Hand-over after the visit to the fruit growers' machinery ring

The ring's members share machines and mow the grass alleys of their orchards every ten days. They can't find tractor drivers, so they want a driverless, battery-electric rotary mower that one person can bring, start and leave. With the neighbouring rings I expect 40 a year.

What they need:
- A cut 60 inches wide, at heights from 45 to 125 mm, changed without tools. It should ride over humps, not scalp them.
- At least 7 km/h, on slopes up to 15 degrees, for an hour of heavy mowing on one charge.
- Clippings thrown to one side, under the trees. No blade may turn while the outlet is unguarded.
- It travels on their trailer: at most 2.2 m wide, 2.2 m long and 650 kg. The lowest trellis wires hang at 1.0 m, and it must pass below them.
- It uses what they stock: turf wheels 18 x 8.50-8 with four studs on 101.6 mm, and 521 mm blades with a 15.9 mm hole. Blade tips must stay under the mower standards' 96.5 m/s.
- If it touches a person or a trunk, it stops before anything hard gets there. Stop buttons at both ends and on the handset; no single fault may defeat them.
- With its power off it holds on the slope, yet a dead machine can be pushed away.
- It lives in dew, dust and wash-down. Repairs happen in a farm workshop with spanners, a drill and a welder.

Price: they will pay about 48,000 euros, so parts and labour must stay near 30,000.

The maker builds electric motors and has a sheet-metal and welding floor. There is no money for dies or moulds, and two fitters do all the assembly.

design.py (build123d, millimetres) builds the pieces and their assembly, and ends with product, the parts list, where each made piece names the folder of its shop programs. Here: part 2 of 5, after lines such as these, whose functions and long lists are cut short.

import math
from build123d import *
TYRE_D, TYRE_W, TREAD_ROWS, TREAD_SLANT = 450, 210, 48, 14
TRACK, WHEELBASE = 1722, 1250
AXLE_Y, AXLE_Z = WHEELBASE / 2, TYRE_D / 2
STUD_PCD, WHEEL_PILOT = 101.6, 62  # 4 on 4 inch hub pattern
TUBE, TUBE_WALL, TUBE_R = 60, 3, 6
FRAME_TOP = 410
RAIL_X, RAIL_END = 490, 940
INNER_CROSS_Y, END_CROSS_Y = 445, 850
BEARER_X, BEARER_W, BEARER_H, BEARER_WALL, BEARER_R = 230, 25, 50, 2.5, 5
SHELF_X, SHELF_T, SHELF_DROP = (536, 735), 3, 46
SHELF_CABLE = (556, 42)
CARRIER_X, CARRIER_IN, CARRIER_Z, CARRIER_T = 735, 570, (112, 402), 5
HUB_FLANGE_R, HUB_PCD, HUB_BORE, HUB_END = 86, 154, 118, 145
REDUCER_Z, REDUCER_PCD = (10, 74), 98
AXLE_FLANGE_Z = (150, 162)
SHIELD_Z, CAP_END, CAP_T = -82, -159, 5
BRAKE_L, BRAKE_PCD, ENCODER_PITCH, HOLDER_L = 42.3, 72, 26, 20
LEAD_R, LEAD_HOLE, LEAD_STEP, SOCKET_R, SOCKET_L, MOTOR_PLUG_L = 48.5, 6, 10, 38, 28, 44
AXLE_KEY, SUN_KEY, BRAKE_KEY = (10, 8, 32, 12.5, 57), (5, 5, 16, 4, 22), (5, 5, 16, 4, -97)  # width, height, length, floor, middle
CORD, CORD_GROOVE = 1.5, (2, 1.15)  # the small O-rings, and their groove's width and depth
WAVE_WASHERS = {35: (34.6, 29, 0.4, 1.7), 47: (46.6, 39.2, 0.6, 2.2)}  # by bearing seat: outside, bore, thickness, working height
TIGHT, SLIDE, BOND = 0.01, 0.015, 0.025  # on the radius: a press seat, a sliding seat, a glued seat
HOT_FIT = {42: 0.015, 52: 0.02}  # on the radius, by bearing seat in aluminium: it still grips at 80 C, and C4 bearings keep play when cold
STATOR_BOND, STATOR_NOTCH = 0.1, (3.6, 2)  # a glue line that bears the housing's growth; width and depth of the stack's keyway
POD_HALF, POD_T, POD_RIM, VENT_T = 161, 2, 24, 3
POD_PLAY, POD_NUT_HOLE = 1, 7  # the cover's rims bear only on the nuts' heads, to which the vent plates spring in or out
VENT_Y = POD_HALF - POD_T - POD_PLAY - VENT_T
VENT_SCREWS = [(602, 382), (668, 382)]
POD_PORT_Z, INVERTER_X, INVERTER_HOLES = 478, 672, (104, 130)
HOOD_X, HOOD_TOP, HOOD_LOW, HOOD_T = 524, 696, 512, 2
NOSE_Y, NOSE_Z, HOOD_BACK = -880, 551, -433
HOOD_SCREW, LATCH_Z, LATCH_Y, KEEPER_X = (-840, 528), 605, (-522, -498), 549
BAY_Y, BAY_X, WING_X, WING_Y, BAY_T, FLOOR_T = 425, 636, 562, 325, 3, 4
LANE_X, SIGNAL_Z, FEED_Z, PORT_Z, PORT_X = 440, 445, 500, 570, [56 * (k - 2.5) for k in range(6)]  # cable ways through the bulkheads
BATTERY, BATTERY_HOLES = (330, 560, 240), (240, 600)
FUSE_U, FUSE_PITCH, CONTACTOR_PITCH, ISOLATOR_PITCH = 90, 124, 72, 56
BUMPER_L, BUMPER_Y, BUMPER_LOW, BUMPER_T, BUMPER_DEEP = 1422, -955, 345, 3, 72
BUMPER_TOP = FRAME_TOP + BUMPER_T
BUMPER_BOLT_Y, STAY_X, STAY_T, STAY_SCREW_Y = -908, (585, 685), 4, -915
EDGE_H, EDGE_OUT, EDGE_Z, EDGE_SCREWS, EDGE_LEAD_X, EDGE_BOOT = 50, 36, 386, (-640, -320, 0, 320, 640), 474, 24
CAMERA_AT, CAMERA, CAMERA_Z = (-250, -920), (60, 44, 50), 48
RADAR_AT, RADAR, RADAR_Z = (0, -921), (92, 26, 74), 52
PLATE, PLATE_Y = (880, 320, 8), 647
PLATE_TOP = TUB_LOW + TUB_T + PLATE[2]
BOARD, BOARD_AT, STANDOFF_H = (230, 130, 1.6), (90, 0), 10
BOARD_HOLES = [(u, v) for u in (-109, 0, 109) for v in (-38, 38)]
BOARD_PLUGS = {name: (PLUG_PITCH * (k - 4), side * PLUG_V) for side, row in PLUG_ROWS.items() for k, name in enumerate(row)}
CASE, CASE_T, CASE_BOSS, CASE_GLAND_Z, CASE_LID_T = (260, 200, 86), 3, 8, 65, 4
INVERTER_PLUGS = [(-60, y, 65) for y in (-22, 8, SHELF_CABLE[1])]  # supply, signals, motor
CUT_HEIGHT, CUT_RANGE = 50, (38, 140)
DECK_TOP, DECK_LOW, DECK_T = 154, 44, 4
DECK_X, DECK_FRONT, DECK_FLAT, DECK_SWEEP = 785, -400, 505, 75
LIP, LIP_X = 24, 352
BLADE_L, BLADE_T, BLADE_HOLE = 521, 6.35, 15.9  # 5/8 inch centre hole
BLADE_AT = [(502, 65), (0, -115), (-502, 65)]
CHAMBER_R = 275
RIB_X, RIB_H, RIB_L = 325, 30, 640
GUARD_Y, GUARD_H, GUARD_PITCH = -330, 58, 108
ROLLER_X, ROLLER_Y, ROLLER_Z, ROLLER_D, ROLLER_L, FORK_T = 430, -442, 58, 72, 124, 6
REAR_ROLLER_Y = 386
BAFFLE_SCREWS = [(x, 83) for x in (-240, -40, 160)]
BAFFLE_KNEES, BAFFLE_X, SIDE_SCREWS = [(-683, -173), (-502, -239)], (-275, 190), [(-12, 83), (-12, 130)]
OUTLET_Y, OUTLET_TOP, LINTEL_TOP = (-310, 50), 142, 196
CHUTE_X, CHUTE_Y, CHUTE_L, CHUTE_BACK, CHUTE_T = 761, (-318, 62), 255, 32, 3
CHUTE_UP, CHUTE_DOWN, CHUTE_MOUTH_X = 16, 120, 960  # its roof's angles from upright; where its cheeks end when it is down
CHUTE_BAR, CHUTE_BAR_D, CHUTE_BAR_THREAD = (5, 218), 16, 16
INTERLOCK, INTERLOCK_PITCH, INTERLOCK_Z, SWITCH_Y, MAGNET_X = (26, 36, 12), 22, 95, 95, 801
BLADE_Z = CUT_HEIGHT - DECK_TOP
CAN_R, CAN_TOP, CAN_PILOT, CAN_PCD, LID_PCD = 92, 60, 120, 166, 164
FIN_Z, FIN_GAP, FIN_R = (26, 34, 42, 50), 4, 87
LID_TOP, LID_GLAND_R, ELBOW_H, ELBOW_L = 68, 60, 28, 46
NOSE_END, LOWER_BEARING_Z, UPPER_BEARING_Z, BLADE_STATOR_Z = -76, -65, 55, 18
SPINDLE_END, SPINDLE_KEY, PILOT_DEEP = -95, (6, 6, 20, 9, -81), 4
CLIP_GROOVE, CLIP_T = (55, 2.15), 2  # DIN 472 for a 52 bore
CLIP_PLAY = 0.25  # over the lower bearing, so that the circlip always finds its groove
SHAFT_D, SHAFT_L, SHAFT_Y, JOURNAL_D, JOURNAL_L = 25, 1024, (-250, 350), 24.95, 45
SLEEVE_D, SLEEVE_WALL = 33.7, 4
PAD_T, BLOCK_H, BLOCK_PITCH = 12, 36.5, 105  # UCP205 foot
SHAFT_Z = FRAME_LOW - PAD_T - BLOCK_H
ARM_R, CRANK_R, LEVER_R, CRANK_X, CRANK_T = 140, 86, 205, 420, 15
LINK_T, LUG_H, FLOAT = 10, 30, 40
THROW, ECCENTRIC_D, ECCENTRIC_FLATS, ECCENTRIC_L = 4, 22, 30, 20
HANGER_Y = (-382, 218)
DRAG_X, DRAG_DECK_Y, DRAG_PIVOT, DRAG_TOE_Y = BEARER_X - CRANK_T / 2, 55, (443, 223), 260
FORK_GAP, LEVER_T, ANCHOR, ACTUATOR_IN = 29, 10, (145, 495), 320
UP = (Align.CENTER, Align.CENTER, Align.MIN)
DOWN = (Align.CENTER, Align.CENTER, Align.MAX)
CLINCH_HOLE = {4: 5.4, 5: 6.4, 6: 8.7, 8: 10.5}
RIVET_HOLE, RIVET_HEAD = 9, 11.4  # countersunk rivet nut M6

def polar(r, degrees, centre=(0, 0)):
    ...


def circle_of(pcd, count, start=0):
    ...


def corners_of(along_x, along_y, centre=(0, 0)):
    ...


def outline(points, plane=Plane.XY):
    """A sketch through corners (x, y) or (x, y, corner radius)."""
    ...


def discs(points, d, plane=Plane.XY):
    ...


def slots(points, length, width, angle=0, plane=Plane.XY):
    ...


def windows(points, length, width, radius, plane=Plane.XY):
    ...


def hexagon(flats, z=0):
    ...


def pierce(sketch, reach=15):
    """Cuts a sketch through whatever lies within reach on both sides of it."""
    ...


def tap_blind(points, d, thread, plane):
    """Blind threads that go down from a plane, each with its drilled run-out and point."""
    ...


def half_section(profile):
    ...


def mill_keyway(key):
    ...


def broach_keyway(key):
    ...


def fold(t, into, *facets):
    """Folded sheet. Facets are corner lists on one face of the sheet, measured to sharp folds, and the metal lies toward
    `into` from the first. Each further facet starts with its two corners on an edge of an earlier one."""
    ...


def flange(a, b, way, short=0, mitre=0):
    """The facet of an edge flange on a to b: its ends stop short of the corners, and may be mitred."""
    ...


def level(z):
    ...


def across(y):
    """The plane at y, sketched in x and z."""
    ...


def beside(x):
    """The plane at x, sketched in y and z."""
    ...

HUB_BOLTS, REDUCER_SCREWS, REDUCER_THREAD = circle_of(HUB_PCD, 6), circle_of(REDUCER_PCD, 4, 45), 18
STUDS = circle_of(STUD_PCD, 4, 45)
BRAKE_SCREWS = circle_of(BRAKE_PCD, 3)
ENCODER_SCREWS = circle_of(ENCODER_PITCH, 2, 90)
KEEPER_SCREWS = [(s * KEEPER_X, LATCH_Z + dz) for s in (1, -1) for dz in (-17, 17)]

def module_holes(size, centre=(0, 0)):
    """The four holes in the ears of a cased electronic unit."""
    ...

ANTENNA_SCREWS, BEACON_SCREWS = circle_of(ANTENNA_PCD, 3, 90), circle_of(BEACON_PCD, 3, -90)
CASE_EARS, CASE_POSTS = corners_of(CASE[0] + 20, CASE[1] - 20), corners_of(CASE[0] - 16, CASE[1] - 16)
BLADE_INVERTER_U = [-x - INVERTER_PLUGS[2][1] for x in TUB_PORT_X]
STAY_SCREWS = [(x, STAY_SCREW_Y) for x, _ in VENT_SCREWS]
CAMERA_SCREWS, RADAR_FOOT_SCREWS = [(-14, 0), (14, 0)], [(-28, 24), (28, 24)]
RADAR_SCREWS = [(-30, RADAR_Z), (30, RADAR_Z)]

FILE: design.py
def make_bumper_stay():
    y, half = -AXLE_Y - VENT_Y - VENT_T, (STAY_X[1] - STAY_X[0]) / 2
    top = [(-half, y, FRAME_TOP), (half, y, FRAME_TOP), (half, STAY_SCREW_Y - 18, FRAME_TOP), (-half, STAY_SCREW_Y - 18, FRAME_TOP)]
    middle = sum(STAY_X) / 2
    with BuildPart() as stay:
        add(fold(STAY_T, (0, 0, -1), top, flange(top[0], top[1], (0, 0, -42))))
        pierce(discs([(x - middle, z) for x, z in VENT_SCREWS], 6.6, across(y)))
        pierce(discs([(x - middle, v) for x, v in STAY_SCREWS], CLINCH_HOLE[6], level(FRAME_TOP)))
    return stay.part


def make_camera_bracket():
    x = CAMERA[0] / 2 + 2
    foot = [(-x, -15, 0), (x, -15, 0), (x, 15, 0), (-x, 15, 0)]
    with BuildPart() as bracket:
        add(fold(2, (0, 0, 1), foot, flange(foot[1], foot[2], (0, 0, CAMERA_Z + 10), mitre=5), flange(foot[3], foot[0], (0, 0, CAMERA_Z + 10), mitre=5)))
        pierce(discs(CAMERA_SCREWS, 5.5))
        pierce(discs([(0, CAMERA_Z)], 4.5, beside(0)), 2 * x)
    return bracket.part


def make_radar_bracket():
    x = RADAR[0] / 2
    foot = [(-x, 0, 0), (x, 0, 0), (x, 36, 0), (-x, 36, 0)]
    with BuildPart() as bracket:
        add(fold(3, (0, 0, 1), foot, flange(foot[0], foot[1], (0, 0, RADAR_Z + 16))))
        pierce(discs(RADAR_FOOT_SCREWS, 5.5))
        pierce(discs(RADAR_SCREWS, 5.5, across(0)))
    return bracket.part


# Deck

DECK_UNDER = DECK_TOP - DECK_T
SKIRT_H = DECK_UNDER - DECK_LOW
SIDE_X = BLADE_AT[0][0] + CHAMBER_R + DECK_T  # inner face of the side plates
SIDE_NOSE, CHUTE_W = DECK_FRONT + DECK_SWEEP - LIP, CHUTE_Y[1] - CHUTE_Y[0]
SKIRT_ARC, BAFFLE_ARC = 182.5, 106
CAN_BOLTS, LID_SCREWS, CAN_THREAD, LID_THREAD = circle_of(CAN_PCD, 4, 45), circle_of(LID_PCD, 6, 30), 14, 14


def make_deck_top():
    (x, y), r = BLADE_AT[0], DECK_X - BLADE_AT[0][0]
    with BuildPart() as top:
        with BuildSketch():
            Polygon((-DECK_X, y), (-DECK_X, DECK_FRONT + DECK_SWEEP), (-DECK_FLAT, DECK_FRONT), (DECK_FLAT, DECK_FRONT), (DECK_X, DECK_FRONT + DECK_SWEEP),
                    (DECK_X, y), (x, y), BLADE_AT[1], (-x, y), align=None)
            with Locations(*BLADE_AT):
                Circle(r)
            with Locations(*BLADE_AT):
                Circle(CAN_PILOT / 2 + 0.2, mode=Mode.SUBTRACT)
        extrude(amount=DECK_T)
        pierce(discs([(x + u, y + v) for x, y in BLADE_AT for u, v in CAN_BOLTS], 9))
        pierce(windows([(DECK_X, sum(CHUTE_Y) / 2)], 2 * DECK_T, CHUTE_W - 2, 0.5))  # for the outlet's lintel
    return top.part


def make_deck_front():
    knee, end = DECK_LOW + LIP, SIDE_X
    y_end = DECK_FRONT + DECK_SWEEP * (end - DECK_FLAT) / (DECK_X - DECK_FLAT)
    middle = [(-DECK_FLAT, DECK_FRONT, knee), (DECK_FLAT, DECK_FRONT, knee), (DECK_FLAT, DECK_FRONT, DECK_UNDER), (-DECK_FLAT, DECK_FRONT, DECK_UNDER)]
    wings = [[(s * DECK_FLAT, DECK_FRONT, DECK_UNDER), (s * DECK_FLAT, DECK_FRONT, knee), (s * end, y_end, knee), (s * end, y_end, DECK_UNDER)] for s in (1, -1)]
    ahead = [Vector(s * DECK_SWEEP, DECK_FLAT - DECK_X, 0).normalized() * (LIP - 3) for s in (1, -1)]
    lips = [flange(wing[1], wing[2], way + Vector(0, 0, 3 - LIP), 8) for wing, way in zip(wings, ahead)]
    with BuildPart() as front:
        add(fold(DECK_T, (0, 1, 0), middle, *wings, flange(middle[0], middle[1], (0, 3 - LIP, 3 - LIP), DECK_FLAT - LIP_X), *lips))
        pierce(discs(BAFFLE_SCREWS, 9, across(DECK_FRONT)))
    return front.part


def rolled_wall(arc):
    with BuildPart() as wall:
        revolve(half_section([(CHAMBER_R, 0), (CHAMBER_R + DECK_T, 0), (CHAMBER_R + DECK_T, SKIRT_H), (CHAMBER_R, SKIRT_H)]), Axis.Z, arc)
    return wall.part


def make_rear_skirt():
    return rolled_wall(SKIRT_ARC)


def make_centre_baffle():
    return rolled_wall(BAFFLE_ARC)


def make_front_baffle():
    """It closes the corner ahead of the left blade, and leads its clippings along the front wall to the outlet."""
    wall = DECK_FRONT + DECK_T
    path = [(-SIDE_X, SIDE_SCREWS[0][0] + 22), (-SIDE_X, SIDE_SCREWS[0][0] - 30), *BAFFLE_KNEES, (BAFFLE_X[0], wall), (BAFFLE_X[1], wall)]
    facets = [[(*a, DECK_LOW + LIP), (*a, DECK_UNDER), (*b, DECK_UNDER), (*b, DECK_LOW + LIP)] for a, b in zip(path, path[1:])]
    with BuildPart() as baffle:
        add(fold(DECK_T, (1, 0, 0), *facets))
        pierce(discs(BAFFLE_SCREWS, 8, across(wall)), 5)
        pierce(discs(SIDE_SCREWS, 8, beside(-SIDE_X)), 5)
    return baffle.part


def make_deck_side():
    back = BLADE_AT[0][1] + 20
    with BuildPart() as side:
        extrude(outline([(SIDE_NOSE, DECK_LOW, 10), (back, DECK_LOW), (back, DECK_UNDER), (SIDE_NOSE, DECK_UNDER, 10)]), amount=DECK_T)
        pierce(discs(SIDE_SCREWS, 9))
    return side.part


def interlock_screws(along):
    return [(along, INTERLOCK_Z + s * INTERLOCK_PITCH / 2) for s in (1, -1)]


def make_discharge_side():
    """One clear outlet from the front wall to the rear skirt. The lintel above it closes the gap under the lowered chute's roof."""
    (first, last), (near, far), back = OUTLET_Y, (CHUTE_Y[0] + 2, CHUTE_Y[1] - 2), SWITCH_Y + 20
    with BuildPart() as side:
        extrude(outline([(SIDE_NOSE, DECK_LOW, 10), (first, DECK_LOW), (first, OUTLET_TOP, 12), (last, OUTLET_TOP, 12), (last, DECK_LOW), (back, DECK_LOW, 10),
                         (back, DECK_UNDER, 10), (far, DECK_UNDER), (far, LINTEL_TOP, 4), (near, LINTEL_TOP, 4), (near, DECK_UNDER), (SIDE_NOSE, DECK_UNDER, 10)]),
                amount=DECK_T)
        pierce(discs(interlock_screws(SWITCH_Y), 4))
    return side.part


def make_deck_rib():
    ridge = [(0, 0, RIB_H), (0, RIB_L, RIB_H)]
    toe = RIB_H - 3 * math.sqrt(0.5)
    with BuildPart() as rib:
        add(fold(3, (-1, 0, -1), flange(*ridge, (toe, 0, -toe)), flange(*ridge, (-toe, 0, -toe))))
    return rib.part


def make_motor_guard():
    x = 2 * GUARD_PITCH
    with BuildPart() as guard:
        extrude(outline([(-x, 0), (x, 0), (x, GUARD_H + 14, 12), (-x, GUARD_H + 14, 12)]), amount=DECK_T)
        pierce(windows([((k - 1.5) * GUARD_PITCH, GUARD_H / 2 + 4) for k in range(4)], 38, GUARD_H - 6, 8))
    return guard.part


def lug_on_deck(foot, eye, thread):
    with BuildPart() as lug:
        extrude(outline([(-foot, -LUG_H), (foot, -LUG_H), (foot, 8 - LUG_H), (eye, eye, 14), (-eye, eye, 14), (-foot, 8 - LUG_H)]), amount=CRANK_T)
        pierce(discs([(0, 0)], thread))
    return lug.part


def make_deck_lug():
    return lug_on_deck(20, 16, 10)


def make_drag_shoe():
    """Its long foot stands over the joint of skirt and baffle, and spreads a drag link's push into them."""
    return lug_on_deck(55, 19, 12)


def make_roller_fork():
    with BuildPart() as fork:
        extrude(outline([(DECK_FRONT, DECK_TOP), (DECK_FRONT - 22, DECK_TOP, 8), (ROLLER_Y - 24, ROLLER_Z + 14, 20), (ROLLER_Y - 24, ROLLER_Z - 24, 18),
                         (DECK_FRONT, ROLLER_Z - 24, 8)]), amount=FORK_T)
        pierce(discs([(ROLLER_Y, ROLLER_Z)], 10.5))
    return fork.part


def make_rear_fork():
    """It hooks over the deck's top and lies against the rear skirt."""
    rim, skirt = [BLADE_AT[0][1] + math.sqrt(r ** 2 - ROLLER_AXLE_END ** 2) for r in (DECK_X - BLADE_AT[0][0] + 0.5, CHAMBER_R + DECK_T)]
    back, top = REAR_ROLLER_Y + 24, DECK_TOP + 12
    with BuildPart() as fork:
        extrude(outline([(rim - 45, DECK_TOP), (rim - 45, top, 5), (rim + 26, top, 20), (back, ROLLER_Z + 14, 20), (back, ROLLER_Z - 24, 18), (skirt, ROLLER_Z - 24, 8),
                         (skirt, DECK_UNDER - 1), (rim, DECK_UNDER - 1), (rim, DECK_TOP)]), amount=FORK_T)
        pierce(discs([(REAR_ROLLER_Y, ROLLER_Z)], 10.5))
    return fork.part


ROLLER = [(10.25, -ROLLER_L / 2, 1), (ROLLER_D / 2, -ROLLER_L / 2, 3), (ROLLER_D / 2, ROLLER_L / 2, 3), (10.25, ROLLER_L / 2, 1)]
ROLLER_AXLE_END, ROLLER_THREAD = ROLLER_L / 2 + 1, 18
ROLLER_AXLE = [(0, -ROLLER_AXLE_END), (10, -ROLLER_AXLE_END, 1), (10, ROLLER_AXLE_END, 1), (0, ROLLER_AXLE_END)]


def make_roller():
    with BuildPart() as roller:
        revolve(half_section(ROLLER), Axis.Z)
    return roller.part


def make_roller_axle():
    with BuildPart() as axle:
        revolve(half_section(ROLLER_AXLE), Axis.Z)
        for s in (1, -1):
            tap_blind([(0, 0)], 10, ROLLER_THREAD, Plane((0, 0, s * ROLLER_AXLE_END), z_dir=(0, 0, s)))
    return axle.part


def on_chute(x, z):
    """A place on the lowered chute's cheek, in the chute's own frame."""
    u, w = x - CHUTE_X, z - LUG_Z
    return polar(math.hypot(u, w), math.degrees(math.atan2(w, u)) + CHUTE_DOWN)


def make_chute():
    """Its roof stands along z, behind the pivot. Folded up, its heel stops on the deck's top. Lowered, its cheeks stop on the deck's side
    and reach as low as the skirt, and its roof falls at 30 degrees to the height of the blades' wings."""
    half, lean = CHUTE_W / 2 + CHUTE_T, math.radians(CHUTE_UP)
    heel = (LUG_H + (CHUTE_BACK - CHUTE_T) * math.sin(lean)) / math.cos(lean)
    roof = [(-CHUTE_BACK, -half, -heel), (-CHUTE_BACK, half, -heel), (-CHUTE_BACK, half, CHUTE_L), (-CHUTE_BACK, -half, CHUTE_L)]
    cheek = [(-CHUTE_BACK, -heel), (-CHUTE_BACK, CHUTE_L), on_chute(CHUTE_MOUTH_X, DECK_LOW), on_chute(DECK_X, DECK_LOW), on_chute(DECK_X, DECK_TOP + 4),
             (23, 0), (16, -16)]
    with BuildPart() as chute:
        add(fold(CHUTE_T, (1, 0, 0), roof, *[[(x, y, z) for x, z in cheek] for y in (-half, half)]))
        pierce(discs([(0, 0)], 12.3, across(0)), 2 * half)
        pierce(discs([CHUTE_BAR], 9, across(0)), 2 * half)
        pierce(discs([on_chute(*p) for p in interlock_screws(MAGNET_X)], 4.5, across(half)))
    return chute.part


CHUTE_BAR_SECTION = [(0, -CHUTE_W / 2), (CHUTE_BAR_D / 2, -CHUTE_W / 2, 0.5), (CHUTE_BAR_D / 2, CHUTE_W / 2, 0.5), (0, CHUTE_W / 2)]


def make_chute_bar():
    """It ties the cheeks together at the mouth, and keeps a foot out."""
    with BuildPart() as bar:
        revolve(half_section(CHUTE_BAR_SECTION), Axis.Z)
        for s in (1, -1):
            tap_blind([(0, 0)], 8, CHUTE_BAR_THREAD, Plane((0, 0, s * CHUTE_W / 2), z_dir=(0, 0, s)))
    return bar.part


# Blade spindles

CAN_BORE_R, CAN_DOG_Z = 75 + STATOR_BOND, BLADE_STATOR_Z + 3
CLIP_Z = LOWER_BEARING_Z + 15 + CLIP_PLAY + CLIP_T - CLIP_GROOVE[1]
SPINDLE_HOUSING = [(31, NOSE_END, 0.8), (40, NOSE_END, 1), (40, -24), (CAN_PILOT / 2, -8), (CAN_PILOT / 2, 0), (CAN_R, 0, 0.5), (CAN_R, CAN_TOP, 0.5),
                   (75 + CORD_GROOVE[0], CAN_TOP), (75 + CORD_GROOVE[0], CAN_TOP - CORD_GROOVE[1]), (CAN_BORE_R, CAN_TOP - CORD_GROOVE[1]),
                   (CAN_BORE_R, BLADE_STATOR_Z), (73, BLADE_STATOR_Z), (73, 8), (28, 8, 1), (28, CLIP_Z + 10), (26 - HOT_FIT[52], CLIP_Z + 7),
                   (26 - HOT_FIT[52], LOWER_BEARING_Z), (22.5, LOWER_BEARING_Z), (22.5, NOSE_END + 7), (31, NOSE_END + 7)]


def make_spindle_housing():
    """The lower bearing is shrunk in on a shoulder, and a circlip over it takes the knocks from below."""
    root, high = CLIP_GROOVE[0] / 2, CLIP_Z + CLIP_GROOVE[1]
    with BuildPart() as housing:
        revolve(half_section(SPINDLE_HOUSING), Axis.Z)
        revolve(half_section([(25, CLIP_Z), (root, CLIP_Z), (root, high), (25, high)]), Axis.Z, mode=Mode.SUBTRACT)
        pierce(discs([(0, CAN_DOG_Z)], 5, beside(CAN_R)), 18)
        for z in FIN_Z:
            revolve(half_section([(FIN_R, z), (CAN_R + 1, z), (CAN_R + 1, z + FIN_GAP), (FIN_R, z + FIN_GAP)]), Axis.Z, mode=Mode.SUBTRACT)
        tap_blind(CAN_BOLTS, 8, CAN_THREAD, Plane((0, 0, 0), x_dir=(1, 0, 0), z_dir=(0, 0, -1)))
        tap_blind(LID_SCREWS, 6, LID_THREAD, level(CAN_TOP))
    return housing.part


LID_SEAT_Z = UPPER_BEARING_Z + 14 + WAVE_WASHERS[47][3]
SPINDLE_LID = [(23.5 + SLIDE, UPPER_BEARING_Z, 0.5), (CAN_BORE_R - BOND, UPPER_BEARING_Z, 0.8), (CAN_BORE_R - BOND, CAN_TOP), (CAN_R, CAN_TOP, 0.5),
               (CAN_R, LID_TOP, 1), (38, LID_TOP), (32, LID_TOP + 8), (0, LID_TOP + 8), (0, LID_SEAT_Z), (23.5 + SLIDE, LID_SEAT_Z)]


def make_spindle_lid():
    """The upper bearing slides in it, against a wave washer; the O-rings in that bearing's outer ring keep it from creeping."""
    with BuildPart() as lid:
        revolve(half_section(SPINDLE_LID), Axis.Z)
        pierce(discs(LID_SCREWS, 6.6, level(LID_TOP)))
        pierce(discs([(LID_GLAND_R, 0)], 25, level(LID_TOP)))  # M25 x 1.5 gland
    return lid.part


SPINDLE_THREAD = 28  # M12, left-hand, so that cutting tightens the bolt
SPINDLE = [(0, SPINDLE_END + PILOT_DEEP), (BLADE_HOLE / 2, SPINDLE_END + PILOT_DEEP), (BLADE_HOLE / 2, SPINDLE_END, 0.5), (12.48, SPINDLE_END, 1),
           (12.48, LOWER_BEARING_Z - 1), (12.5 + TIGHT / 2, LOWER_BEARING_Z), (12.5 + TIGHT / 2, LOWER_BEARING_Z + 15),
           (15.5, LOWER_BEARING_Z + 15), (15.5, BLADE_STATOR_Z - 12), (21, BLADE_STATOR_Z - 6), (21, BLADE_STATOR_Z, 0.5), (17.5 - BOND, BLADE_STATOR_Z),
           (17.5 - BOND, BLADE_STATOR_Z + 27, 1), (13, BLADE_STATOR_Z + 27), (13, UPPER_BEARING_Z), (10 + TIGHT / 2, UPPER_BEARING_Z),
           (10 + TIGHT / 2, UPPER_BEARING_Z + 14, 0.8), (0, UPPER_BEARING_Z + 14)]


def make_spindle():
    with BuildPart() as spindle:
        revolve(half_section(SPINDLE), Axis.Z)
        tap_blind([(0, 0)], 12, SPINDLE_THREAD, Plane((0, 0, SPINDLE_END), z_dir=(0, 0, -1)))
        mill_keyway(SPINDLE_KEY)
    return spindle.part


BLADE_HUB = [(12.5, BLADE_Z + BLADE_T, 0.5), (44, BLADE_Z + BLADE_T, 1), (44, NOSE_END - 2, 1), (20, NOSE_END - 2), (20, LOWER_BEARING_Z - 3),
             (16.6, LOWER_BEARING_Z), (12.5, LOWER_BEARING_Z, 0.5)]
RETAINER = [(6.25, BLADE_Z - 6), (30, BLADE_Z - 6, 2), (30, BLADE_Z), (BLADE_HOLE / 2 - 0.02, BLADE_Z),
            (BLADE_HOLE / 2 - 0.02, SPINDLE_END + PILOT_DEEP - 1, 0.5), (6.25, SPINDLE_END + PILOT_DEEP - 1)]


def make_blade_hub():
    """Its rim runs close under the housing's nose and keeps grass off the seal."""
    with BuildPart() as hub:
        revolve(half_section(BLADE_HUB), Axis.Z)
        broach_keyway(SPINDLE_KEY)
    return hub.part


def make_blade_retainer():
    """Its spigot goes through the blade into the spindle's bored end, and so centres the one on the other."""
    with BuildPart() as retainer:
        revolve(half_section(RETAINER), Axis.Z)
    return retainer.part


# Deck lift

MID_CUT = sum(CUT_RANGE) / 2
LIFT_ANGLE = math.degrees(math.asin((MID_CUT - CUT_HEIGHT) / ARM_R))  # the arms hang this far below level
LIFT_SWING = math.degrees(math.asin((CUT_RANGE[1] - MID_CUT) / ARM_R))
LUG_Z = DECK_TOP + LUG_H
ARM_PINS = [polar(ARM_R, 180 + LIFT_ANGLE, (y, SHAFT_Z)) for y in SHAFT_Y]
CRANK_PINS = [polar(CRANK_R, 90 + LIFT_ANGLE, (y, SHAFT_Z)) for y in SHAFT_Y]
LEVER_PIN = polar(LEVER_R, 90 + LIFT_ANGLE, (SHAFT_Y[0], SHAFT_Z))
HANGER_L = math.dist(ARM_PINS[0], (HANGER_Y[0], LUG_Z))
DRAG_L = math.dist(DRAG_PIVOT, (DRAG_DECK_Y, LUG_Z))
TIE_L = SHAFT_Y[1] - SHAFT_Y[0]


def make_lift_shaft():
    with BuildPart() as shaft:
        Cylinder(SHAFT_D / 2, SHAFT_L - 2 * JOURNAL_L)
        Cylinder(JOURNAL_D / 2, SHAFT_L)
    return shaft.part


def make_shaft_sleeve():
    """It stiffens the front shaft against the actuator's pull."""
    with BuildPart() as sleeve:
        Cylinder(SLEEVE_D / 2, 2 * CRANK_X)
        Hole(SLEEVE_D / 2 - SLEEVE_WALL)
    return sleeve.part


def arm_outline(length, degrees, root=24, tip=17):
    """A tapered arm from a boss on the origin to an eye."""
    lean = math.degrees(math.acos((root - tip) / length))
    eye = polar(length, degrees)
    with BuildSketch() as sketch:
        Circle(root)
        with Locations(eye):
            Circle(tip)
        Polygon(polar(root, degrees - lean), polar(tip, degrees - lean, eye), polar(tip, degrees + lean, eye), polar(root, degrees + lean), align=None)
    return sketch.sketch


def make_bell_crank():
    with BuildPart() as crank:
        extrude(arm_outline(ARM_R, 180), amount=CRANK_T)
        extrude(arm_outline(CRANK_R, 90), amount=CRANK_T)
        pierce(discs([(0, 0)], SHAFT_D + 0.3))
        pierce(discs([(-ARM_R, 0), (0, CRANK_R)], 10))
    return crank.part


def make_lift_lever():
    with BuildPart() as lever:
        extrude(arm_outline(LEVER_R, 90, 28), amount=LEVER_T)
        pierce(discs([(0, 0)], SLEEVE_D + 0.3))
        pierce(discs([(0, LEVER_R)], 10.3))
    return lever.part


def link(length, seat, eye):
    with BuildPart() as bar:
        extrude(slots([(length / 2, 0)], length + 22, 22), amount=LINK_T)
        extrude(discs([(0, 0), (length, 0)], eye), amount=LINK_T)
        pierce(discs([(0, 0), (length, 0)], seat))
    return bar.part


def make_tie_rod():
    return link(TIE_L, 14, 32)


def make_drag_link():
    return link(DRAG_L, 18, 40)


def make_hanger():
    """Its eye turns on the deck. The slot's upper end hangs on the arm's pin, and rises off it when a roller meets the ground."""
    with BuildPart() as hanger:
        extrude(slots([(HANGER_L / 2, 0)], HANGER_L + 28, 28), amount=LINK_T)
        extrude(discs([(0, 0)], 40), amount=LINK_T)
        pierce(discs([(0, 0)], ECCENTRIC_D + 3))
        pierce(slots([(HANGER_L - FLOAT / 2, 0)], FLOAT + 12.3, 12.3))
    return hanger.part


ECCENTRIC = [(0, 0), (ECCENTRIC_D / 2 - 0.02, 0, 0.5), (ECCENTRIC_D / 2 - 0.02, LINK_T + 2), (ECCENTRIC_FLATS * 0.6, LINK_T + 2), (ECCENTRIC_FLATS * 0.6, ECCENTRIC_L),
             (0, ECCENTRIC_L)]


def make_eccentric():
    """With its bolt slack, a spanner turns it to raise or lower one corner of the deck by its throw; it stands at the middle of that range."""
    with BuildPart() as eccentric:
        extrude(hexagon(ECCENTRIC_FLATS), amount=ECCENTRIC_L)
        revolve(half_section(ECCENTRIC), Axis.Z, mode=Mode.INTERSECT)
        pierce(discs([(THROW, 0)], 10.2), ECCENTRIC_L)
    return eccentric.part


# Standard parts, to their catalogue sizes

def make_cap_screw(d, length):
    head, key = {3: (5.5, 2.5), 4: (7, 3), 5: (8.5, 4), 6: (10, 5), 8: (13, 6), 10: (16, 8)}[d]
    with BuildPart() as screw:
        revolve(half_section([(0, -length), (d / 2, -length, 0.4), (d / 2, 0), (head / 2, 0), (head / 2, d, d / 10), (0, d)]), Axis.Z)
        extrude(hexagon(key, d), amount=-0.55 * d, mode=Mode.SUBTRACT)
    return screw.part


def make_button_screw(d, length):
    head, high, key = {4: (7.6, 2.2, 2.5), 5: (9.5, 2.75, 3), 6: (10.5, 3.3, 4), 8: (14, 4.4, 5), 10: (17.5, 5.5, 6)}[d]
    with BuildPart() as screw:
        revolve(half_section([(0, -length), (d / 2, -length, 0.4), (d / 2, 0), (head / 2, 0), (head / 2, 0.2 * high), (0.41 * head, 0.65 * high),
                              (0.25 * head, high), (0, high)]), Axis.Z)
        extrude(hexagon(key, high), amount=-0.6 * high, mode=Mode.SUBTRACT)
    return screw.part


def make_hex_bolt(d, length, flange_d=0):
    flats, high = {6: (10, 6.6), 8: (13, 5.3), 10: (15, 9.2), 12: (18, 7.5)}[d]
    with BuildPart() as bolt:
        extrude(hexagon(flats), amount=high)
        revolve(half_section([(0, -length), (d / 2, -length, 0.6), (d / 2, 0), (0, 0)]), Axis.Z)
        if flange_d:
            revolve(half_section([(0, 0), (flange_d / 2, 0), (flange_d / 2, 1.5), (flats / 2, 3.1), (0, 3.1)]), Axis.Z)
    return bolt.part


def make_nut(d, flats, high, collar=0, flange_d=0):
    with BuildPart() as nut:
        extrude(hexagon(flats), amount=high)
        if collar:
            Cylinder(0.46 * flats, high + collar, align=UP)
        if flange_d:
            revolve(half_section([(0, 0), (flange_d / 2, 0), (flange_d / 2, 1.8), (flats / 2, 3.6), (0, 3.6)]), Axis.Z)
        Hole(d / 2)
    return nut.part


def make_turned(*profile):
    with BuildPart() as piece:
        revolve(half_section(profile), Axis.Z)
    return piece.part


def make_ring(bore, outside, low, high):
    return make_turned((bore / 2, low), (outside / 2, low), (outside / 2, high), (bore / 2, high))


def make_clinch_nut(d):
    body, high = {4: (7.9, 2), 5: (8.7, 2), 6: (11, 4), 8: (12.7, 5.5)}[d]
    return make_turned((d / 2, -0.9), (CLINCH_HOLE[d] / 2, -0.9), (CLINCH_HOLE[d] / 2, 0), (body / 2, 0), (body / 2, high), (d / 2, high))


def make_rivet_nut():  # without the collar that setting folds up behind the wall
    r = RIVET_HOLE / 2
    return make_turned((3.6, 0), (RIVET_HEAD / 2, 0), (r, r - RIVET_HEAD / 2), (r, -15, 0.4), (3, -15), (3, -8), (3.6, -8))


def make_flat_rivet_nut():  # likewise without its collar
    r = POD_NUT_HOLE / 2
    return make_turned((3, POD_PLAY), (5, POD_PLAY, 0.5), (5, 0), (r, 0), (r, -12, 0.4), (2.5, -12), (2.5, -5), (3, -5))


def make_wave_washer(seat):
    """Three waves, at the working height."""
    outside, bore, t, high = WAVE_WASHERS[seat]
    rims = [Edge.make_spline([(*polar(d / 2, turn), (high - t) / 2 * (1 + math.cos(math.radians(3 * turn)))) for turn in range(0, 360, 10)], periodic=True)
            for d in (bore, outside)]
    with BuildPart() as washer:
        extrude(Face.make_surface_from_curves(*rims), amount=t, dir=(0, 0, 1))
    return washer.part


def make_shoulder_screw(d, length, thread):
    head, high, tail = {10: (16, 7, 13), 12: (18, 8, 16), 16: (24, 11, 18)}[d]
    with BuildPart() as screw:
        revolve(half_section([(0, -tail), (thread / 2, -tail, 0.8), (thread / 2, -3), (0.4 * thread, -3), (0.4 * thread, 0), (d / 2, 0), (d / 2, length),
                              (head / 2, length), (head / 2, length + high, 0.7), (0, length + high)]), Axis.Z)
        extrude(hexagon(d / 2, length + high), amount=-4.9, mode=Mode.SUBTRACT)
    return screw.part


def make_bush(bore, seat):
    return make_turned((bore / 2 + 0.03, -1), (seat / 2 + 3, -1), (seat / 2 + 3, 0), (seat / 2, 0), (seat / 2, 8, 0.4), (bore / 2 + 0.03, 8))


def make_dog_screw():
    with BuildPart() as screw:
        revolve(half_section([(0, -10), (1.75, -10, 0.2), (1.75, -7.5), (2.5, -7.5, 0.4), (2.5, 0), (0, 0)]), Axis.Z)
        extrude(hexagon(2.5), amount=-3, mode=Mode.SUBTRACT)
    return screw.part


def make_circlip():
    """As it lies in its groove, with the gap at -y."""
    r = CLIP_GROOVE[0] / 2
    with BuildPart() as clip:
        with BuildSketch():
            Circle(r)
            with Locations((0, -0.9)):
                Circle(r - 3.8, mode=Mode.SUBTRACT)
            with Locations((-6.5, -23.2), (6.5, -23.2)):
                Circle(3.2)
                Circle(1.25, mode=Mode.SUBTRACT)
            Rectangle(7.6, 2 * r, align=(Align.CENTER, Align.MAX), mode=Mode.SUBTRACT)
        extrude(amount=CLIP_T)
    return clip.part


def make_key(key):
    with BuildPart() as piece:
        extrude(slots([(0, 0)], key[2], key[0]), amount=key[1])
    return piece.part


def make_standoff():
    with BuildPart() as standoff:
        extrude(hexagon(5.5), amount=STANDOFF_H)
        extrude(discs([(0, 0)], 3, level(STANDOFF_H)), amount=-7, mode=Mode.SUBTRACT)
        Cylinder(1.5, 5, align=DOWN)
    return standoff.part


def make_grommet(hole, bore, panel):
    rim, barb = hole / 2 + 3, hole / 2 + 1.5
    return make_turned((bore / 2, 2.2, 0.5), (rim, 2.2, 1), (rim, 0), (hole / 2, 0), (hole / 2, -panel), (barb, -panel), (barb, -panel - 0.6),
                       (hole / 2 - 0.5, -panel - 3), (bore / 2, -panel - 3, 0.5))

def make_membrane_grommet(hole, panel, *cables):
    """A blind grommet, pierced for cables (x, y, diameter) so that it closes round them."""
    rim, barb = hole / 2 + 3, hole / 2 + 1.5
    with BuildPart() as grommet:
        revolve(half_section([(0, 2.2), (rim, 2.2, 1), (rim, 0), (hole / 2, 0), (hole / 2, -panel), (barb, -panel), (barb, -panel - 0.6),
                              (hole / 2 - 0.5, -panel - 3), (hole / 2 - 3, -panel - 3), (hole / 2 - 3, 0.2), (0, 0.2)]), Axis.Z)
        for x, y, d in cables:
            pierce(discs([(x, y)], d))
    return grommet.part


def make_gland():
    with BuildPart() as gland:
        extrude(hexagon(20), amount=4)
        revolve(half_section([(0, -8), (8, -8), (8, 0), (7.8, 0), (7.8, 6), (10, 6), (10, 17), (7.5, 22), (0, 22)]), Axis.Z)
        Hole(5)
    return gland.part


def make_elbow_gland():
    """The cable leaves along x."""
    with BuildPart() as gland:
        extrude(hexagon(30), amount=4)
        revolve(half_section([(0, -10), (12.5, -10), (12.5, 0), (14, 0), (14, ELBOW_H + 14, 5), (0, ELBOW_H + 14)]), Axis.Z)
        extrude(discs([(0, ELBOW_H)], 26, Plane.YZ), amount=ELBOW_L)
        extrude(discs([(0, ELBOW_H)], 32, beside(22)), amount=18)
        extrude(discs([(0, 0)], 18, level(-10)), amount=ELBOW_H + 19, mode=Mode.SUBTRACT)
        extrude(discs([(0, ELBOW_H)], 17.6, Plane.YZ), amount=ELBOW_L, mode=Mode.SUBTRACT)
    return gland.part


SOCKET_H, SOCKET_BEND_Z = CARRIER_X + CAP_END - SHELF_CABLE[0], FRAME_TOP - 30
SOCKET_LEAN = math.degrees(math.atan2(SHELF_CABLE[1], SOCKET_BEND_Z - AXLE_Z - SOCKET_R))  # it is swivelled toward the shelf's grommet


def make_motor_socket():
    """Its mouth points along x."""
    with BuildPart() as socket:
        extrude(hexagon(30), amount=4)
        revolve(half_section([(0, -6), (12.5, -6), (12.5, 0), (14, 0), (14, SOCKET_H + 14, 4), (0, SOCKET_H + 14)]), Axis.Z)
        extrude(discs([(0, SOCKET_H)], 23, Plane.YZ), amount=SOCKET_L)
    return socket.part


def make_motor_plug():  # body and coupling nut are one piece
    return make_turned((0, 0), (11.5, 0), (11.5, -8), (13.5, -8, 0.5), (13.5, 16, 1), (12.5, 16), (12.5, MOTOR_PLUG_L, 2), (0, MOTOR_PLUG_L))


def make_o_ring(bore, cord):
    with BuildPart() as ring:
        Torus((bore + cord) / 2, cord / 2)
    return ring.part


def make_shaft_seal(d, outside, width):
    """Double lip; the air side lies on z = 0."""
    r, out = d / 2, outside / 2
    return make_turned((r, 0.3), (r + 2, 0), (out, 0, 0.6), (out, width, 0.6), (out - 2.8, width), (out - 2.8, 2.2), (r + 2.6, 2.2), (r + 2.8, width - 0.5),
                       (r + 1.6, width - 0.5), (r, width - 2), (r + 1.4, 2), (r, 0.9))


BALL_BEARINGS = {"6003": (17, 22.8, 35, 10), "6004": (20, 27, 42, 12), "6204": (20, 28.6, 47, 14), "6205": (25, 33.6, 52, 15)}


def raceway(r, width):
    """The line between a bearing's two rings; the balls stand as a band on the inner one, and reach into the outer one's groove."""
    return [(r, 0), (r, 0.3 * width), (r + 2, 0.35 * width), (r + 2, 0.65 * width), (r, 0.7 * width), (r, width)]


def make_inner_ring(name):
    bore, split, _, width = BALL_BEARINGS[name]
    return make_turned((bore / 2, 0, 0.6), *raceway(split / 2, width), (bore / 2, width, 0.6))


def make_outer_ring(name):
    _, split, outside, width = BALL_BEARINGS[name]
    return make_turned((outside / 2, width, 0.3), (outside / 2, 0, 0.3), *raceway(split / 2 + 0.05, width))


def make_taper_cup():
    return make_turned((28.25, 0), (34, 0, 1), (34, 14.5), (31.8, 14.5))


def make_taper_cone():
    """The inner ring with its cage of rollers."""
    return make_turned((20, 0), (22.8, 0), (22.8, 2), (28.65, 2), (31.85, 15), (27.5, 16.5), (27.5, 19), (20, 19, 1))


def make_axle_nut():
    with BuildPart() as nut:
        revolve(half_section([(20, 0), (25, 0), (29, 2), (29, 9, 0.5), (20, 9)]), Axis.Z)
        with PolarLocations(29, 4):
            Box(5, 6, 30, mode=Mode.SUBTRACT)
    return nut.part


def make_pillow_block():
    with BuildPart() as block:
        extrude(windows([(0, 0)], 140, 38, 11), amount=15)
        extrude(outline([(-38, 8), (38, 8), (34.5, BLOCK_H), (-34.5, BLOCK_H)], Plane.XZ), amount=13.5, both=True)
        extrude(discs([(0, BLOCK_H)], 69, Plane.XZ), amount=13.5, both=True)
        pierce(discs([(0, BLOCK_H)], 33.8, Plane.XZ))
        for s in (1, -1):
            pierce(discs([(0, BLOCK_H)], 46, across(s * 13.5)), 5)
        pierce(slots([(-BLOCK_PITCH / 2, 0), (BLOCK_PITCH / 2, 0)], 18, 13), 20)
    return block.part


GRUB_Z, GRUB_TURNS = 17, (210, 330)


def make_pillow_block_ring():
    with BuildPart() as ring:
        add(make_ring(SHAFT_D, 33.7, -14.3, 22))
        for turn in GRUB_TURNS:
            extrude(discs([(0, GRUB_Z)], 6, Plane.YZ.rotated((0, 0, turn))), amount=20, mode=Mode.SUBTRACT)
    return ring.part


def make_grub_screw():
    with BuildPart() as screw:
        revolve(half_section([(0, -6), (3, -6, 0.6), (3, 0), (0, 0)]), Axis.Z)
        extrude(hexagon(3), amount=-2.4, mode=Mode.SUBTRACT)
    return screw.part


# Bought drive units

def make_stator(outside, bore, stack, slot_count):
    """The lamination stack stands on z = 0, and the leads leave at +z."""
    with BuildPart() as stator:
        Cylinder(outside / 2, stack, align=UP)
        Hole(bore / 2)
        with PolarLocations(bore / 2, slot_count):
            Box(3, 2.5, 2 * stack, mode=Mode.SUBTRACT)
        with Locations((outside / 2, 0)):
            Box(2 * STATOR_NOTCH[1], STATOR_NOTCH[0], 2 * stack, mode=Mode.SUBTRACT)
    return stator.part


def make_windings(outside, bore, stack, head):
    """Both potted winding heads, joined through the slots, with the Hall board over the upper one."""
    with BuildPart() as windings:
        for low, high in ((-head, 0), (stack, stack + head + 2.5)):
            revolve(half_section([(bore / 2 + 0.3, low), (outside / 2 - 3, low, 1), (outside / 2 - 3, high, 1), (bore / 2 + 0.3, high)]), Axis.Z)
        with PolarLocations(bore / 2 + 0.9, 6):
            Box(1, 2.3, stack, align=UP)
    return windings.part


def make_rotor(outside, bore, stack):
    with BuildPart() as rotor:
        Cylinder(outside / 2, stack, align=UP)
        Hole(bore / 2)
        pierce(discs(circle_of((outside + bore) / 2 - 3, 6), (outside - bore) / 4), stack)
    return rotor.part


PULLER_HOLES = circle_of(REDUCER_PCD, 2)


def make_reducer_case():
    low, high = REDUCER_Z
    with BuildPart() as case:
        revolve(half_section([(19.1, low), (HUB_BORE / 2 - 0.02, low, 1), (HUB_BORE / 2 - 0.02, high, 1), (38.1, high), (38.1, 35), (19.1, 35)]), Axis.Z)
        pierce(discs(REDUCER_SCREWS, 8.6), high)
        pierce(discs(REDUCER_SCREWS, 14, level(low)), 9)
        pierce(discs(PULLER_HOLES, 8, level(low)), 16)  # M8, for drawing it out of the hub
    return case.part


def make_reducer_input():
    with BuildPart() as sun:
        add(make_ring(14, 38, 12, 35))
        broach_keyway(SUN_KEY)
    return sun.part


def make_reducer_output():
    with BuildPart() as carrier:
        add(make_ring(35, 76, 38, 73))
        broach_keyway(AXLE_KEY)
        add(make_ring(8, 76, 35.3, 38))
    return carrier.part


def make_brake_body():
    with BuildPart() as body:
        revolve(half_section([(12.5, 0), (43.5, 0), (43.5, 6), (31.5, 6), (31.5, 12.2), (43.5, 12.2), (43.5, BRAKE_L, 1), (12.5, BRAKE_L), (12.5, 12.2), (31.2, 12.2),
                              (31.2, 6), (12.5, 6)]), Axis.Z)
        extrude(discs(BRAKE_SCREWS, 8), amount=14)
        pierce(discs(BRAKE_SCREWS, 4.3), BRAKE_L)
    return body.part


def make_brake_disc():
    with BuildPart() as disc:
        revolve(half_section([(7, 6.4), (30.5, 6.4), (30.5, 11.8), (11.8, 11.8), (11.8, 24), (7, 24)]), Axis.Z)
        broach_keyway(BRAKE_KEY)
    return disc.part


def make_encoder():
    with BuildPart() as encoder:
        Cylinder(18, 3.5, align=UP)
        extrude(discs(ENCODER_SCREWS, 7), amount=7)
        Box(6, 6, 4.5, align=UP)
        pierce(discs(ENCODER_SCREWS, 3))
    return encoder.part


TREAD_R = TYRE_D / 2 - 7.3
CROWN = [(TREAD_R, 28), (TREAD_R - 6, 55), (TREAD_R - 17, 77), (TREAD_R - 35, 95), (158, TYRE_W / 2), (136, 102), (118, 92), (116, 89), (101.6, 89)]
TREAD_RIBS = [(0, 15, 0, 26), (4, 43, 12, 25), (13.5, 68, 26, 21), (28, 87, 45, 14)]  # below the crown, from the middle, lean, width


def make_tyre():
    """Turf tread: slanting rows of blocks."""
    wall = CROWN + [(101.6, 80), (120, 83), (158, 98), (195, 72), (TREAD_R - 8, 28)]
    with BuildPart() as tyre:
        revolve(half_section(wall + [(r, -z) for r, z in wall[::-1]]), Axis.Z)
        blocks = []
        for drop, z, lean, width in TREAD_RIBS:
            for s in (1, -1):
                block = Pos(TREAD_R - drop, 0, s * z) * Rot(0, -s * lean, 0) * Rot(TREAD_SLANT, 0, 0) * Box(14, 20, width, mode=Mode.PRIVATE)
                ahead = -math.degrees(s * z * math.tan(math.radians(TREAD_SLANT)) / TREAD_R)
                blocks += [Rot(0, 0, 360 / TREAD_ROWS * k + 1.5 * ahead) * block for k in range(TREAD_ROWS)]
        add(blocks)
    return tyre.part


DISC_Z = CARRIER_X + AXLE_FLANGE_Z[1] - TRACK / 2


def make_rim():
    seat = [(86, 20), (101.6, 50), (101.6, 89), (116, 89), (116, 92), (99, 92), (99, 51), (83.5, 21)]
    with BuildPart() as rim:
        revolve(half_section(seat + [(r, -z) for r, z in seat[::-1]]), Axis.Z)
        revolve(half_section([(WHEEL_PILOT / 2, DISC_Z), (92.5, DISC_Z), (94.5, DISC_Z + 4), (WHEEL_PILOT / 2, DISC_Z + 4)]), Axis.Z)
        pierce(discs(STUDS, 13, level(DISC_Z)))
        with Locations(Pos(96, 0, 44) * Rot(0, -35, 0)):
            Cylinder(4, 30, align=UP)  # valve
    return rim.part


def make_blade():
    """Bevelled along both leading edges, with lift wings behind them."""
    half, wide = math.sqrt((BLADE_L / 2) ** 2 - 32 ** 2), 32
    with BuildPart() as blade:
        Box(2 * half, 2 * wide, BLADE_T, align=UP)
        for turn in (0, 180):
            tip = Plane(Rot(0, 0, turn) * beside(half).location)
            extrude(outline([(wide, 0.4), (wide, BLADE_T), (wide - 11, BLADE_T)], tip), amount=-130, dir=tip.z_dir, mode=Mode.SUBTRACT)
            extrude(outline([(-8, BLADE_T), (-wide + 4, 26), (-wide, 21), (-16, BLADE_T)], tip), amount=-110, dir=tip.z_dir)
        Hole(BLADE_HOLE / 2)
    return blade.part


def make_actuator_case():
    """The rear pin lies on the origin along y, the rod points to +z, and the motor lies at -x."""
    with BuildPart() as case:
        extrude(slots([(-23, 0)], 98, 52, plane=level(21)), amount=42)
        Box(28, 28, 22, align=UP)
        Cylinder(14, 28, rotation=(90, 0, 0))
        extrude(discs([(-46, 0)], 42, level(63)), amount=92)
        revolve(half_section([(0, 63), (19, 63), (19, ACTUATOR_IN - 36), (20.5, ACTUATOR_IN - 36), (20.5, ACTUATOR_IN - 22), (0, ACTUATOR_IN - 22)]), Axis.Z)
        extrude(discs([(0, 0)], 25.2, level(61)), amount=ACTUATOR_IN, mode=Mode.SUBTRACT)
        pierce(discs([(0, 0)], 10.2, Plane.XZ), 20)
    return case.part


def make_actuator_rod():
    with BuildPart() as rod:
        revolve(half_section([(0, 63 - ACTUATOR_IN), (12.5, 63 - ACTUATOR_IN), (12.5, 12.5, 2), (0, 12.5)]), Axis.Z)
        pierce(discs([(0, 0)], 10.2, Plane.XZ))
    return rod.part


# Bought electrical units, with their keyed plugs drawn in the sockets

FAN_SCREWS, FAN_Z = [(-35.75, -35.75), (35.75, 35.75)], 45
PLUG_H = 22


def plug_row(size, count):
    """Plugs spread evenly along the lid of a cased unit."""
    return [(0, (k - (count - 1) / 2) * size[1] / count) for k in range(count)]


FUSE_BOX_PLUGS = [(u, x) for u in (17, -17) for x in PORT_X]


def make_module(size, plugs, plug_d=16, fins=0):
    w, length, h = size
    with BuildPart() as module:
        extrude(windows([(0, 0)], w, length + 40, 5), amount=3)
        extrude(windows([(0, 0)], w, length, 6), amount=h)
        chamfer(module.edges().group_by(Axis.Z)[-1], 2)
        for k in range(fins):
            with Locations(*[(s * (w / 2 - 10 - 9 * k), 0, h) for s in (1, -1)]):
                Box(5, length, 20, mode=Mode.SUBTRACT)
        extrude(discs(plugs, plug_d, level(h)), amount=PLUG_H)
        pierce(discs(module_holes(size), 5.5))
    return module.part


def make_board_case():
    """It comes drilled and tapped for a gland opposite each of the board's plugs."""
    w, deep, h = CASE
    with BuildPart() as case:
        extrude(windows([(0, 0)], w + 40, deep, 8), amount=3)
        extrude(windows([(0, 0)], w, deep, 8), amount=h)
        extrude(windows([(0, 0)], w - 2 * CASE_T, deep - 2 * CASE_T, 5, level(CASE_T)), amount=h, mode=Mode.SUBTRACT)
        extrude(discs(CASE_POSTS, 13), amount=h)
        extrude(discs(BOARD_HOLES, 9), amount=CASE_BOSS)
        pierce(discs(CASE_EARS, 5.5))
        pierce(discs(CASE_POSTS, 4, level(h)), 12)
        pierce(discs(BOARD_HOLES, 3, level(CASE_BOSS)), 6.5)
        pierce(discs({(u, CASE_GLAND_Z) for u, _ in BOARD_PLUGS.values()}, 16, across(0)), deep)
    return case.part


def make_case_lid():  # its gasket lies in a groove that is left out
    with BuildPart() as lid:
        extrude(windows([(0, 0)], *CASE[:2], 8), amount=CASE_LID_T)
        chamfer(lid.edges().group_by(Axis.Z)[-1], 1.5)
        pierce(discs(CASE_POSTS, 4.5))
    return lid.part


def make_interlock(hole):
    """The chute's switch, or its coded magnet."""
    with BuildPart() as block:
        extrude(windows([(0, 0)], *INTERLOCK[:2], 3), amount=INTERLOCK[2])
        chamfer(block.edges().group_by(Axis.Z)[-1], 1)
        pierce(discs([(0, s * INTERLOCK_PITCH / 2) for s in (1, -1)], hole))
    return block.part


def make_inverter():
    with BuildPart() as inverter:
        extrude(windows([(0, 0)], 120, 150, 5), amount=4)
        Box(84, 150, 88, align=UP)
        with Locations(*[(9 * k, 0, 8) for k in range(-3, 4)]):
            Box(6, 150, 36, align=UP, mode=Mode.SUBTRACT)  # air ways of the heat sink
        extrude(discs([(y, z) for _, y, z in INVERTER_PLUGS], 20, beside(INVERTER_PLUGS[0][0])), amount=20)
        pierce(discs(corners_of(*INVERTER_HOLES), 5.5), 5)
        pierce(discs([(x, FAN_Z + z) for x, z in FAN_SCREWS], 4, across(-75)), 9)
    return inverter.part


def make_fan():
    with BuildPart() as fan:
        extrude(windows([(0, 0)], 80, 80, 3.5), amount=25)
        Hole(38.2)
        Cylinder(17.5, 24.5, align=UP)
        with PolarLocations(0, 2, angular_range=180):
            Box(78, 4, 3, align=UP)
        with PolarLocations(26.5, 7):
            with Locations(Pos(0, 0, 14) * Rot(40, 0, 0)):
                Box(20, 24, 1.2)
        pierce(discs(corners_of(71.5, 71.5), 4.3), 25)
    return fan.part


BATTERY_POSTS = [(0, -200), (0, 200), (-110, -250)]  # plus, minus, data
BATTERY_LID = BATTERY[2] - 30
FUSE_INSERTS = [(s * FUSE_U + e * FUSE_PITCH / 2, BATTERY_POSTS[0][1]) for s in (1, -1) for e in (1, -1)]  # M5, for a fuse on either side of the plus post


def make_battery():
    w, length, h = BATTERY
    with BuildPart() as battery:
        extrude(windows([(0, 0)], w, length + 70, 8), amount=5)
        extrude(windows([(0, 0)], w, length, 10), amount=BATTERY_LID)
        extrude(windows([(0, 0)], w - 8, length - 250, 10), amount=h)  # cover of the management board
        extrude(discs(BATTERY_POSTS, 26, level(BATTERY_LID)), amount=PLUG_H)
        pierce(discs(FUSE_INSERTS, 5, level(BATTERY_LID)), 9)
        pierce(discs(corners_of(*BATTERY_HOLES), 9))
    return battery.part


def make_fuse_holder():
    with BuildPart() as holder:
        extrude(windows([(0, 0)], 42, FUSE_PITCH + 20, 5), amount=6)
        extrude(windows([(0, 0)], 42, 100, 5), amount=36)
        extrude(discs([(0, -32), (0, 32)], 20, level(36)), amount=12)
        pierce(discs([(0, -FUSE_PITCH / 2), (0, FUSE_PITCH / 2)], 5.5))
    return holder.part


def make_contactor():
    with BuildPart() as contactor:
        extrude(slots([(0, 0)], CONTACTOR_PITCH + 18, 18, 45), amount=6)
        revolve(half_section([(0, 0), (28, 0), (28, 60, 3), (0, 60)]), Axis.Z)
        extrude(discs([(0, -14), (0, 14)], 18, level(60)), amount=12)
        pierce(discs(circle_of(CONTACTOR_PITCH, 2, 45), 5.5))
    return contactor.part


def make_isolator():
    """Its face lies behind the panel at z = 0, and the knob comes through."""
    with BuildPart() as isolator:
        extrude(windows([(0, 0)], 70, 70, 6), amount=-44)
        Cylinder(25.5, 10, align=UP)
        extrude(slots([(0, 0)], 50, 14, 90, level(10)), amount=22)
        extrude(discs([(-16, 0), (16, 0)], 20, level(-44)), amount=-10)
        pierce(discs(corners_of(ISOLATOR_PITCH, ISOLATOR_PITCH), 5), 11)
    return isolator.part


def make_panel_unit(stem, *head):
    """A fitting for one panel hole: its head seats on z = 0, and its threaded stem goes down."""
    return make_turned((0, -20), (stem / 2, -20, 1), (stem / 2, 0), *head)


def make_key_switch():
    with BuildPart() as switch:
        add(make_panel_unit(22, (27, 0), (27, 7, 2), (15, 9), (15, 20, 1), (0, 20)))
    return switch.part


def make_ignition_key():
    with BuildPart() as key:
        Cylinder(12, 2, align=UP)
        extrude(outline([(-4, 2), (4, 2), (13, 14, 4), (13, 36, 8), (-13, 36, 8), (-13, 14, 4)], Plane.YZ), amount=2, both=True)
        pierce(discs([(0, 29)], 5, Plane.YZ))
    return key.part


KEY_RING_R = 15


def make_spare_key():
    """It hangs along -z from its hole."""
    with BuildPart() as key:
        extrude(discs([(0, -4)], 18, Plane.YZ), amount=1, both=True)
        extrude(outline([(-4, -10), (-4, -32), (0, -35), (4, -32), (4, -10)], Plane.YZ), amount=1, both=True)
        pierce(discs([(0, 0)], 4, Plane.YZ))
    return key.part


def make_service_port():
    with BuildPart() as port:
        extrude(slots([(0, 0)], 37, 26), amount=7)
        Cylinder(11, 20, align=DOWN)
    return port.part


def make_contact_block():
    with BuildPart() as block:
        Box(30, 38, 34, align=DOWN)
        extrude(discs([(0, 0)], 22), amount=-8, mode=Mode.SUBTRACT)
    return block.part


def make_antenna_base():
    with BuildPart() as base:
        Cylinder(90, 8, align=UP)
        Cylinder(8, 20, align=DOWN)  # TNC socket
        pierce(discs(ANTENNA_SCREWS, 5))
    return base.part


def make_antenna_dome():
    with BuildPart() as dome:
        with BuildSketch(Plane.XZ):
            with BuildLine():
                Polyline((0, 36), (0, 8), (89, 8), (89, 11))
                TangentArc((0, 36), (89, 11), tangent=(1, 0))
            make_face()
        revolve(axis=Axis.Z)
    return dome.part


def make_beacon_base():
    with BuildPart() as base:
        revolve(half_section([(0, 0), (76, 0), (76, 4), (65, 4), (63, 42), (0, 42)]), Axis.Z)
        pierce(discs(BEACON_SCREWS, 4.5))
    return base.part


def make_beacon_lens():
    ribs = [(58.5 - 0.2 * k - 0.8 * (k % 2), 56 + 5 * k) for k in range(12)]
    return make_turned((54, 42), (64, 42), (64, 52), *ribs, (56, 121, 4), (0, 122), (0, 119), (52, 117))


def make_contact_edge():
    """A hollow rubber profile on its carrier rail, whose back lies on y = 0."""
    h = EDGE_H / 2
    with BuildPart() as edge:
        extrude(outline([(0, h), (-EDGE_OUT, h - 3, 20), (-EDGE_OUT, 3 - h, 20), (0, -h)], Plane.YZ), amount=BUMPER_L / 2, both=True)
        pierce(discs([(x, 0) for x in EDGE_SCREWS], 5, Plane.XZ), 11)
        extrude(discs([(EDGE_LEAD_X, 0)], 9.4, Plane.XZ), amount=-EDGE_BOOT)  # the lead's moulded boot, through the bumper and into the rail
    return edge.part


def make_camera():
    w, deep, h = CAMERA
    with BuildPart() as camera:
        extrude(windows([(0, 0)], w, h, 5, Plane.XZ), amount=deep / 2, both=True)
        extrude(windows([(0, -2)], w - 8, h - 12, 3, across(-deep / 2)), amount=-4, mode=Mode.SUBTRACT)
        extrude(discs([(0, -2)], 16, across(4 - deep / 2)), amount=3)  # lens
        extrude(discs([(x, z) for x in (-17, 17) for z in (-14, -6, 2, 10)], 5, across(4 - deep / 2)), amount=2)  # infrared lamps
        for s in (1, -1):
            pierce(discs([(0, 0)], 4, beside(s * w / 2)), 9)
    return camera.part


def make_radar_case():
    w, deep, h = RADAR
    with BuildPart() as case:
        extrude(windows([(0, 0)], w, h, 6, Plane.XZ), amount=deep)
        extrude(windows([(0, 0)], w - 8, h - 8, 3, across(-deep)), amount=-3, mode=Mode.SUBTRACT)
        extrude(windows([(-deep / 2, 8)], 22, 40, 5, beside(-w / 2)), amount=-28)  # socket
        extrude(discs([(-deep / 2, 4)], 14, beside(-w / 2 - 28)), amount=-20)  # plug
        pierce(discs([(x, 0) for x, _ in RADAR_SCREWS], 5, Plane.XZ), 11)
    return case.part


def make_radar_face():
    with BuildPart() as face:
        extrude(windows([(0, 0)], RADAR[0] - 8, RADAR[2] - 8, 3, across(-RADAR[1])), amount=-3)
    return face.part


def make_latch():  # lever and loop are one piece
    """It lies on the hood's side along y, shut, with its loop over the keeper."""
    reach = HOOD_BACK - 12
    with BuildPart() as latch:
        extrude(windows([(LATCH_Y[0] + 22, 0)], 62, 22, 3, Plane.YZ), amount=2)
        extrude(windows([(LATCH_Y[1] + 22, 0)], 26, 30, 4, Plane.YZ), amount=24)
        extrude(windows([(reach - 10, 0)], 28, 28, 4, beside(18)), amount=4)
        pierce(windows([(reach - 6, 0)], 12, 20, 1, beside(20)), 3)
        pierce(discs([(y, 0) for y in LATCH_Y], 4.5, Plane.YZ), 3)
    return latch.part


def make_keeper():
    x, reach = HOOD_X + 14 - KEEPER_X, HOOD_BACK - 12 + BAY_Y
    with BuildPart() as keeper:
        extrude(windows([(-1, 0)], 20, 48, 3, Plane.XZ), amount=2)
        extrude(outline([(x, 0), (x, reach - 2), (x + 12, reach - 2), (x + 12, reach), (x + 2, reach), (x + 2, 0)]), amount=8, both=True)
        pierce(discs([(0, z - LATCH_Z) for _, z in KEEPER_SCREWS[:2]], 4.5, Plane.XZ), 3)
    return keeper.part


# Where the copies sit

def at(origin, z=(0, 0, 1), x=None):
    return Plane(origin, x_dir=x, z_dir=z).location


def on(plane, points, turn=Rot()):
    return [plane.location * Pos(*p) * turn for p in points]


def each(frames, *places):
    return [frame * place for frame in frames for place in places]


def high(z, turn=Rot()):
    return Pos(0, 0, z) * turn


def pivot(x, point, way, toward=None):
    """On the face at x, along a pivot that points `way`."""
    return at((x, *point), (way, 0, 0), (0, toward[0] - point[0], toward[1] - point[1]) if toward else (0, 1, 0))


FLIP, OUTWARD, SIDES = Rot(180, 0, 0), Rot(0, 90, 0), (1, -1)
ENDS = [Rot(), Rot(0, 0, 180)]  # front and rear; the rear end repeats the front
RAIL_PLACES = each(ENDS, Pos(RAIL_X, 0, FRAME_TOP - TUBE / 2))
MEMBERS = each(ENDS, *[Pos(0, -y, FRAME_TOP - TUBE / 2) * Rot(0, 0, 90) for y in (INNER_CROSS_Y, END_CROSS_Y)])
BEARERS = [Pos(s * BEARER_X, 0, FRAME_TOP - BEARER_H / 2) for s in SIDES]
BUMPER_BOLTS = [(s * RAIL_X, BUMPER_BOLT_Y) for s in SIDES]
CORNER_NAMES = ["front right", "front left", "rear right", "rear left"]
CORNER_SIGNS = [(s, e) for e in (-1, 1) for s in SIDES]
CORNERS = [Pos(0, e * AXLE_Y, 0) * Rot(0, 0, 90 - 90 * s) for s, e in CORNER_SIGNS]
DRIVES = each(CORNERS, Pos(CARRIER_X, 0, AXLE_Z) * OUTWARD)
WHEELS = each(CORNERS, Pos(TRACK / 2, 0, AXLE_Z) * OUTWARD)
MOTOR_SOCKETS = each(DRIVES, Pos(-SOCKET_R, 0, CAP_END) * FLIP * Rot(0, 0, 180 + SOCKET_LEAN))
BLADE_NAMES = ["right", "middle", "left"]
SPINDLES = [Pos(x, y, DECK_TOP) * Rot(0, 0, 180 - 90 * k) for k, (x, y) in enumerate(BLADE_AT)]
PLATES = each(ENDS, Pos(0, -PLATE_Y, PLATE_TOP))
INVERTERS = each(CORNERS, Pos(INVERTER_X, 0, FRAME_TOP + SHELF_T)) + [PLATES[1] * Pos(u, 0) * Rot(0, 0, -90) for u in BLADE_INVERTER_U]
CAMERAS, RADARS = each(ENDS, Pos(*CAMERA_AT, BUMPER_TOP)), each(ENDS, Pos(*RADAR_AT, BUMPER_TOP))
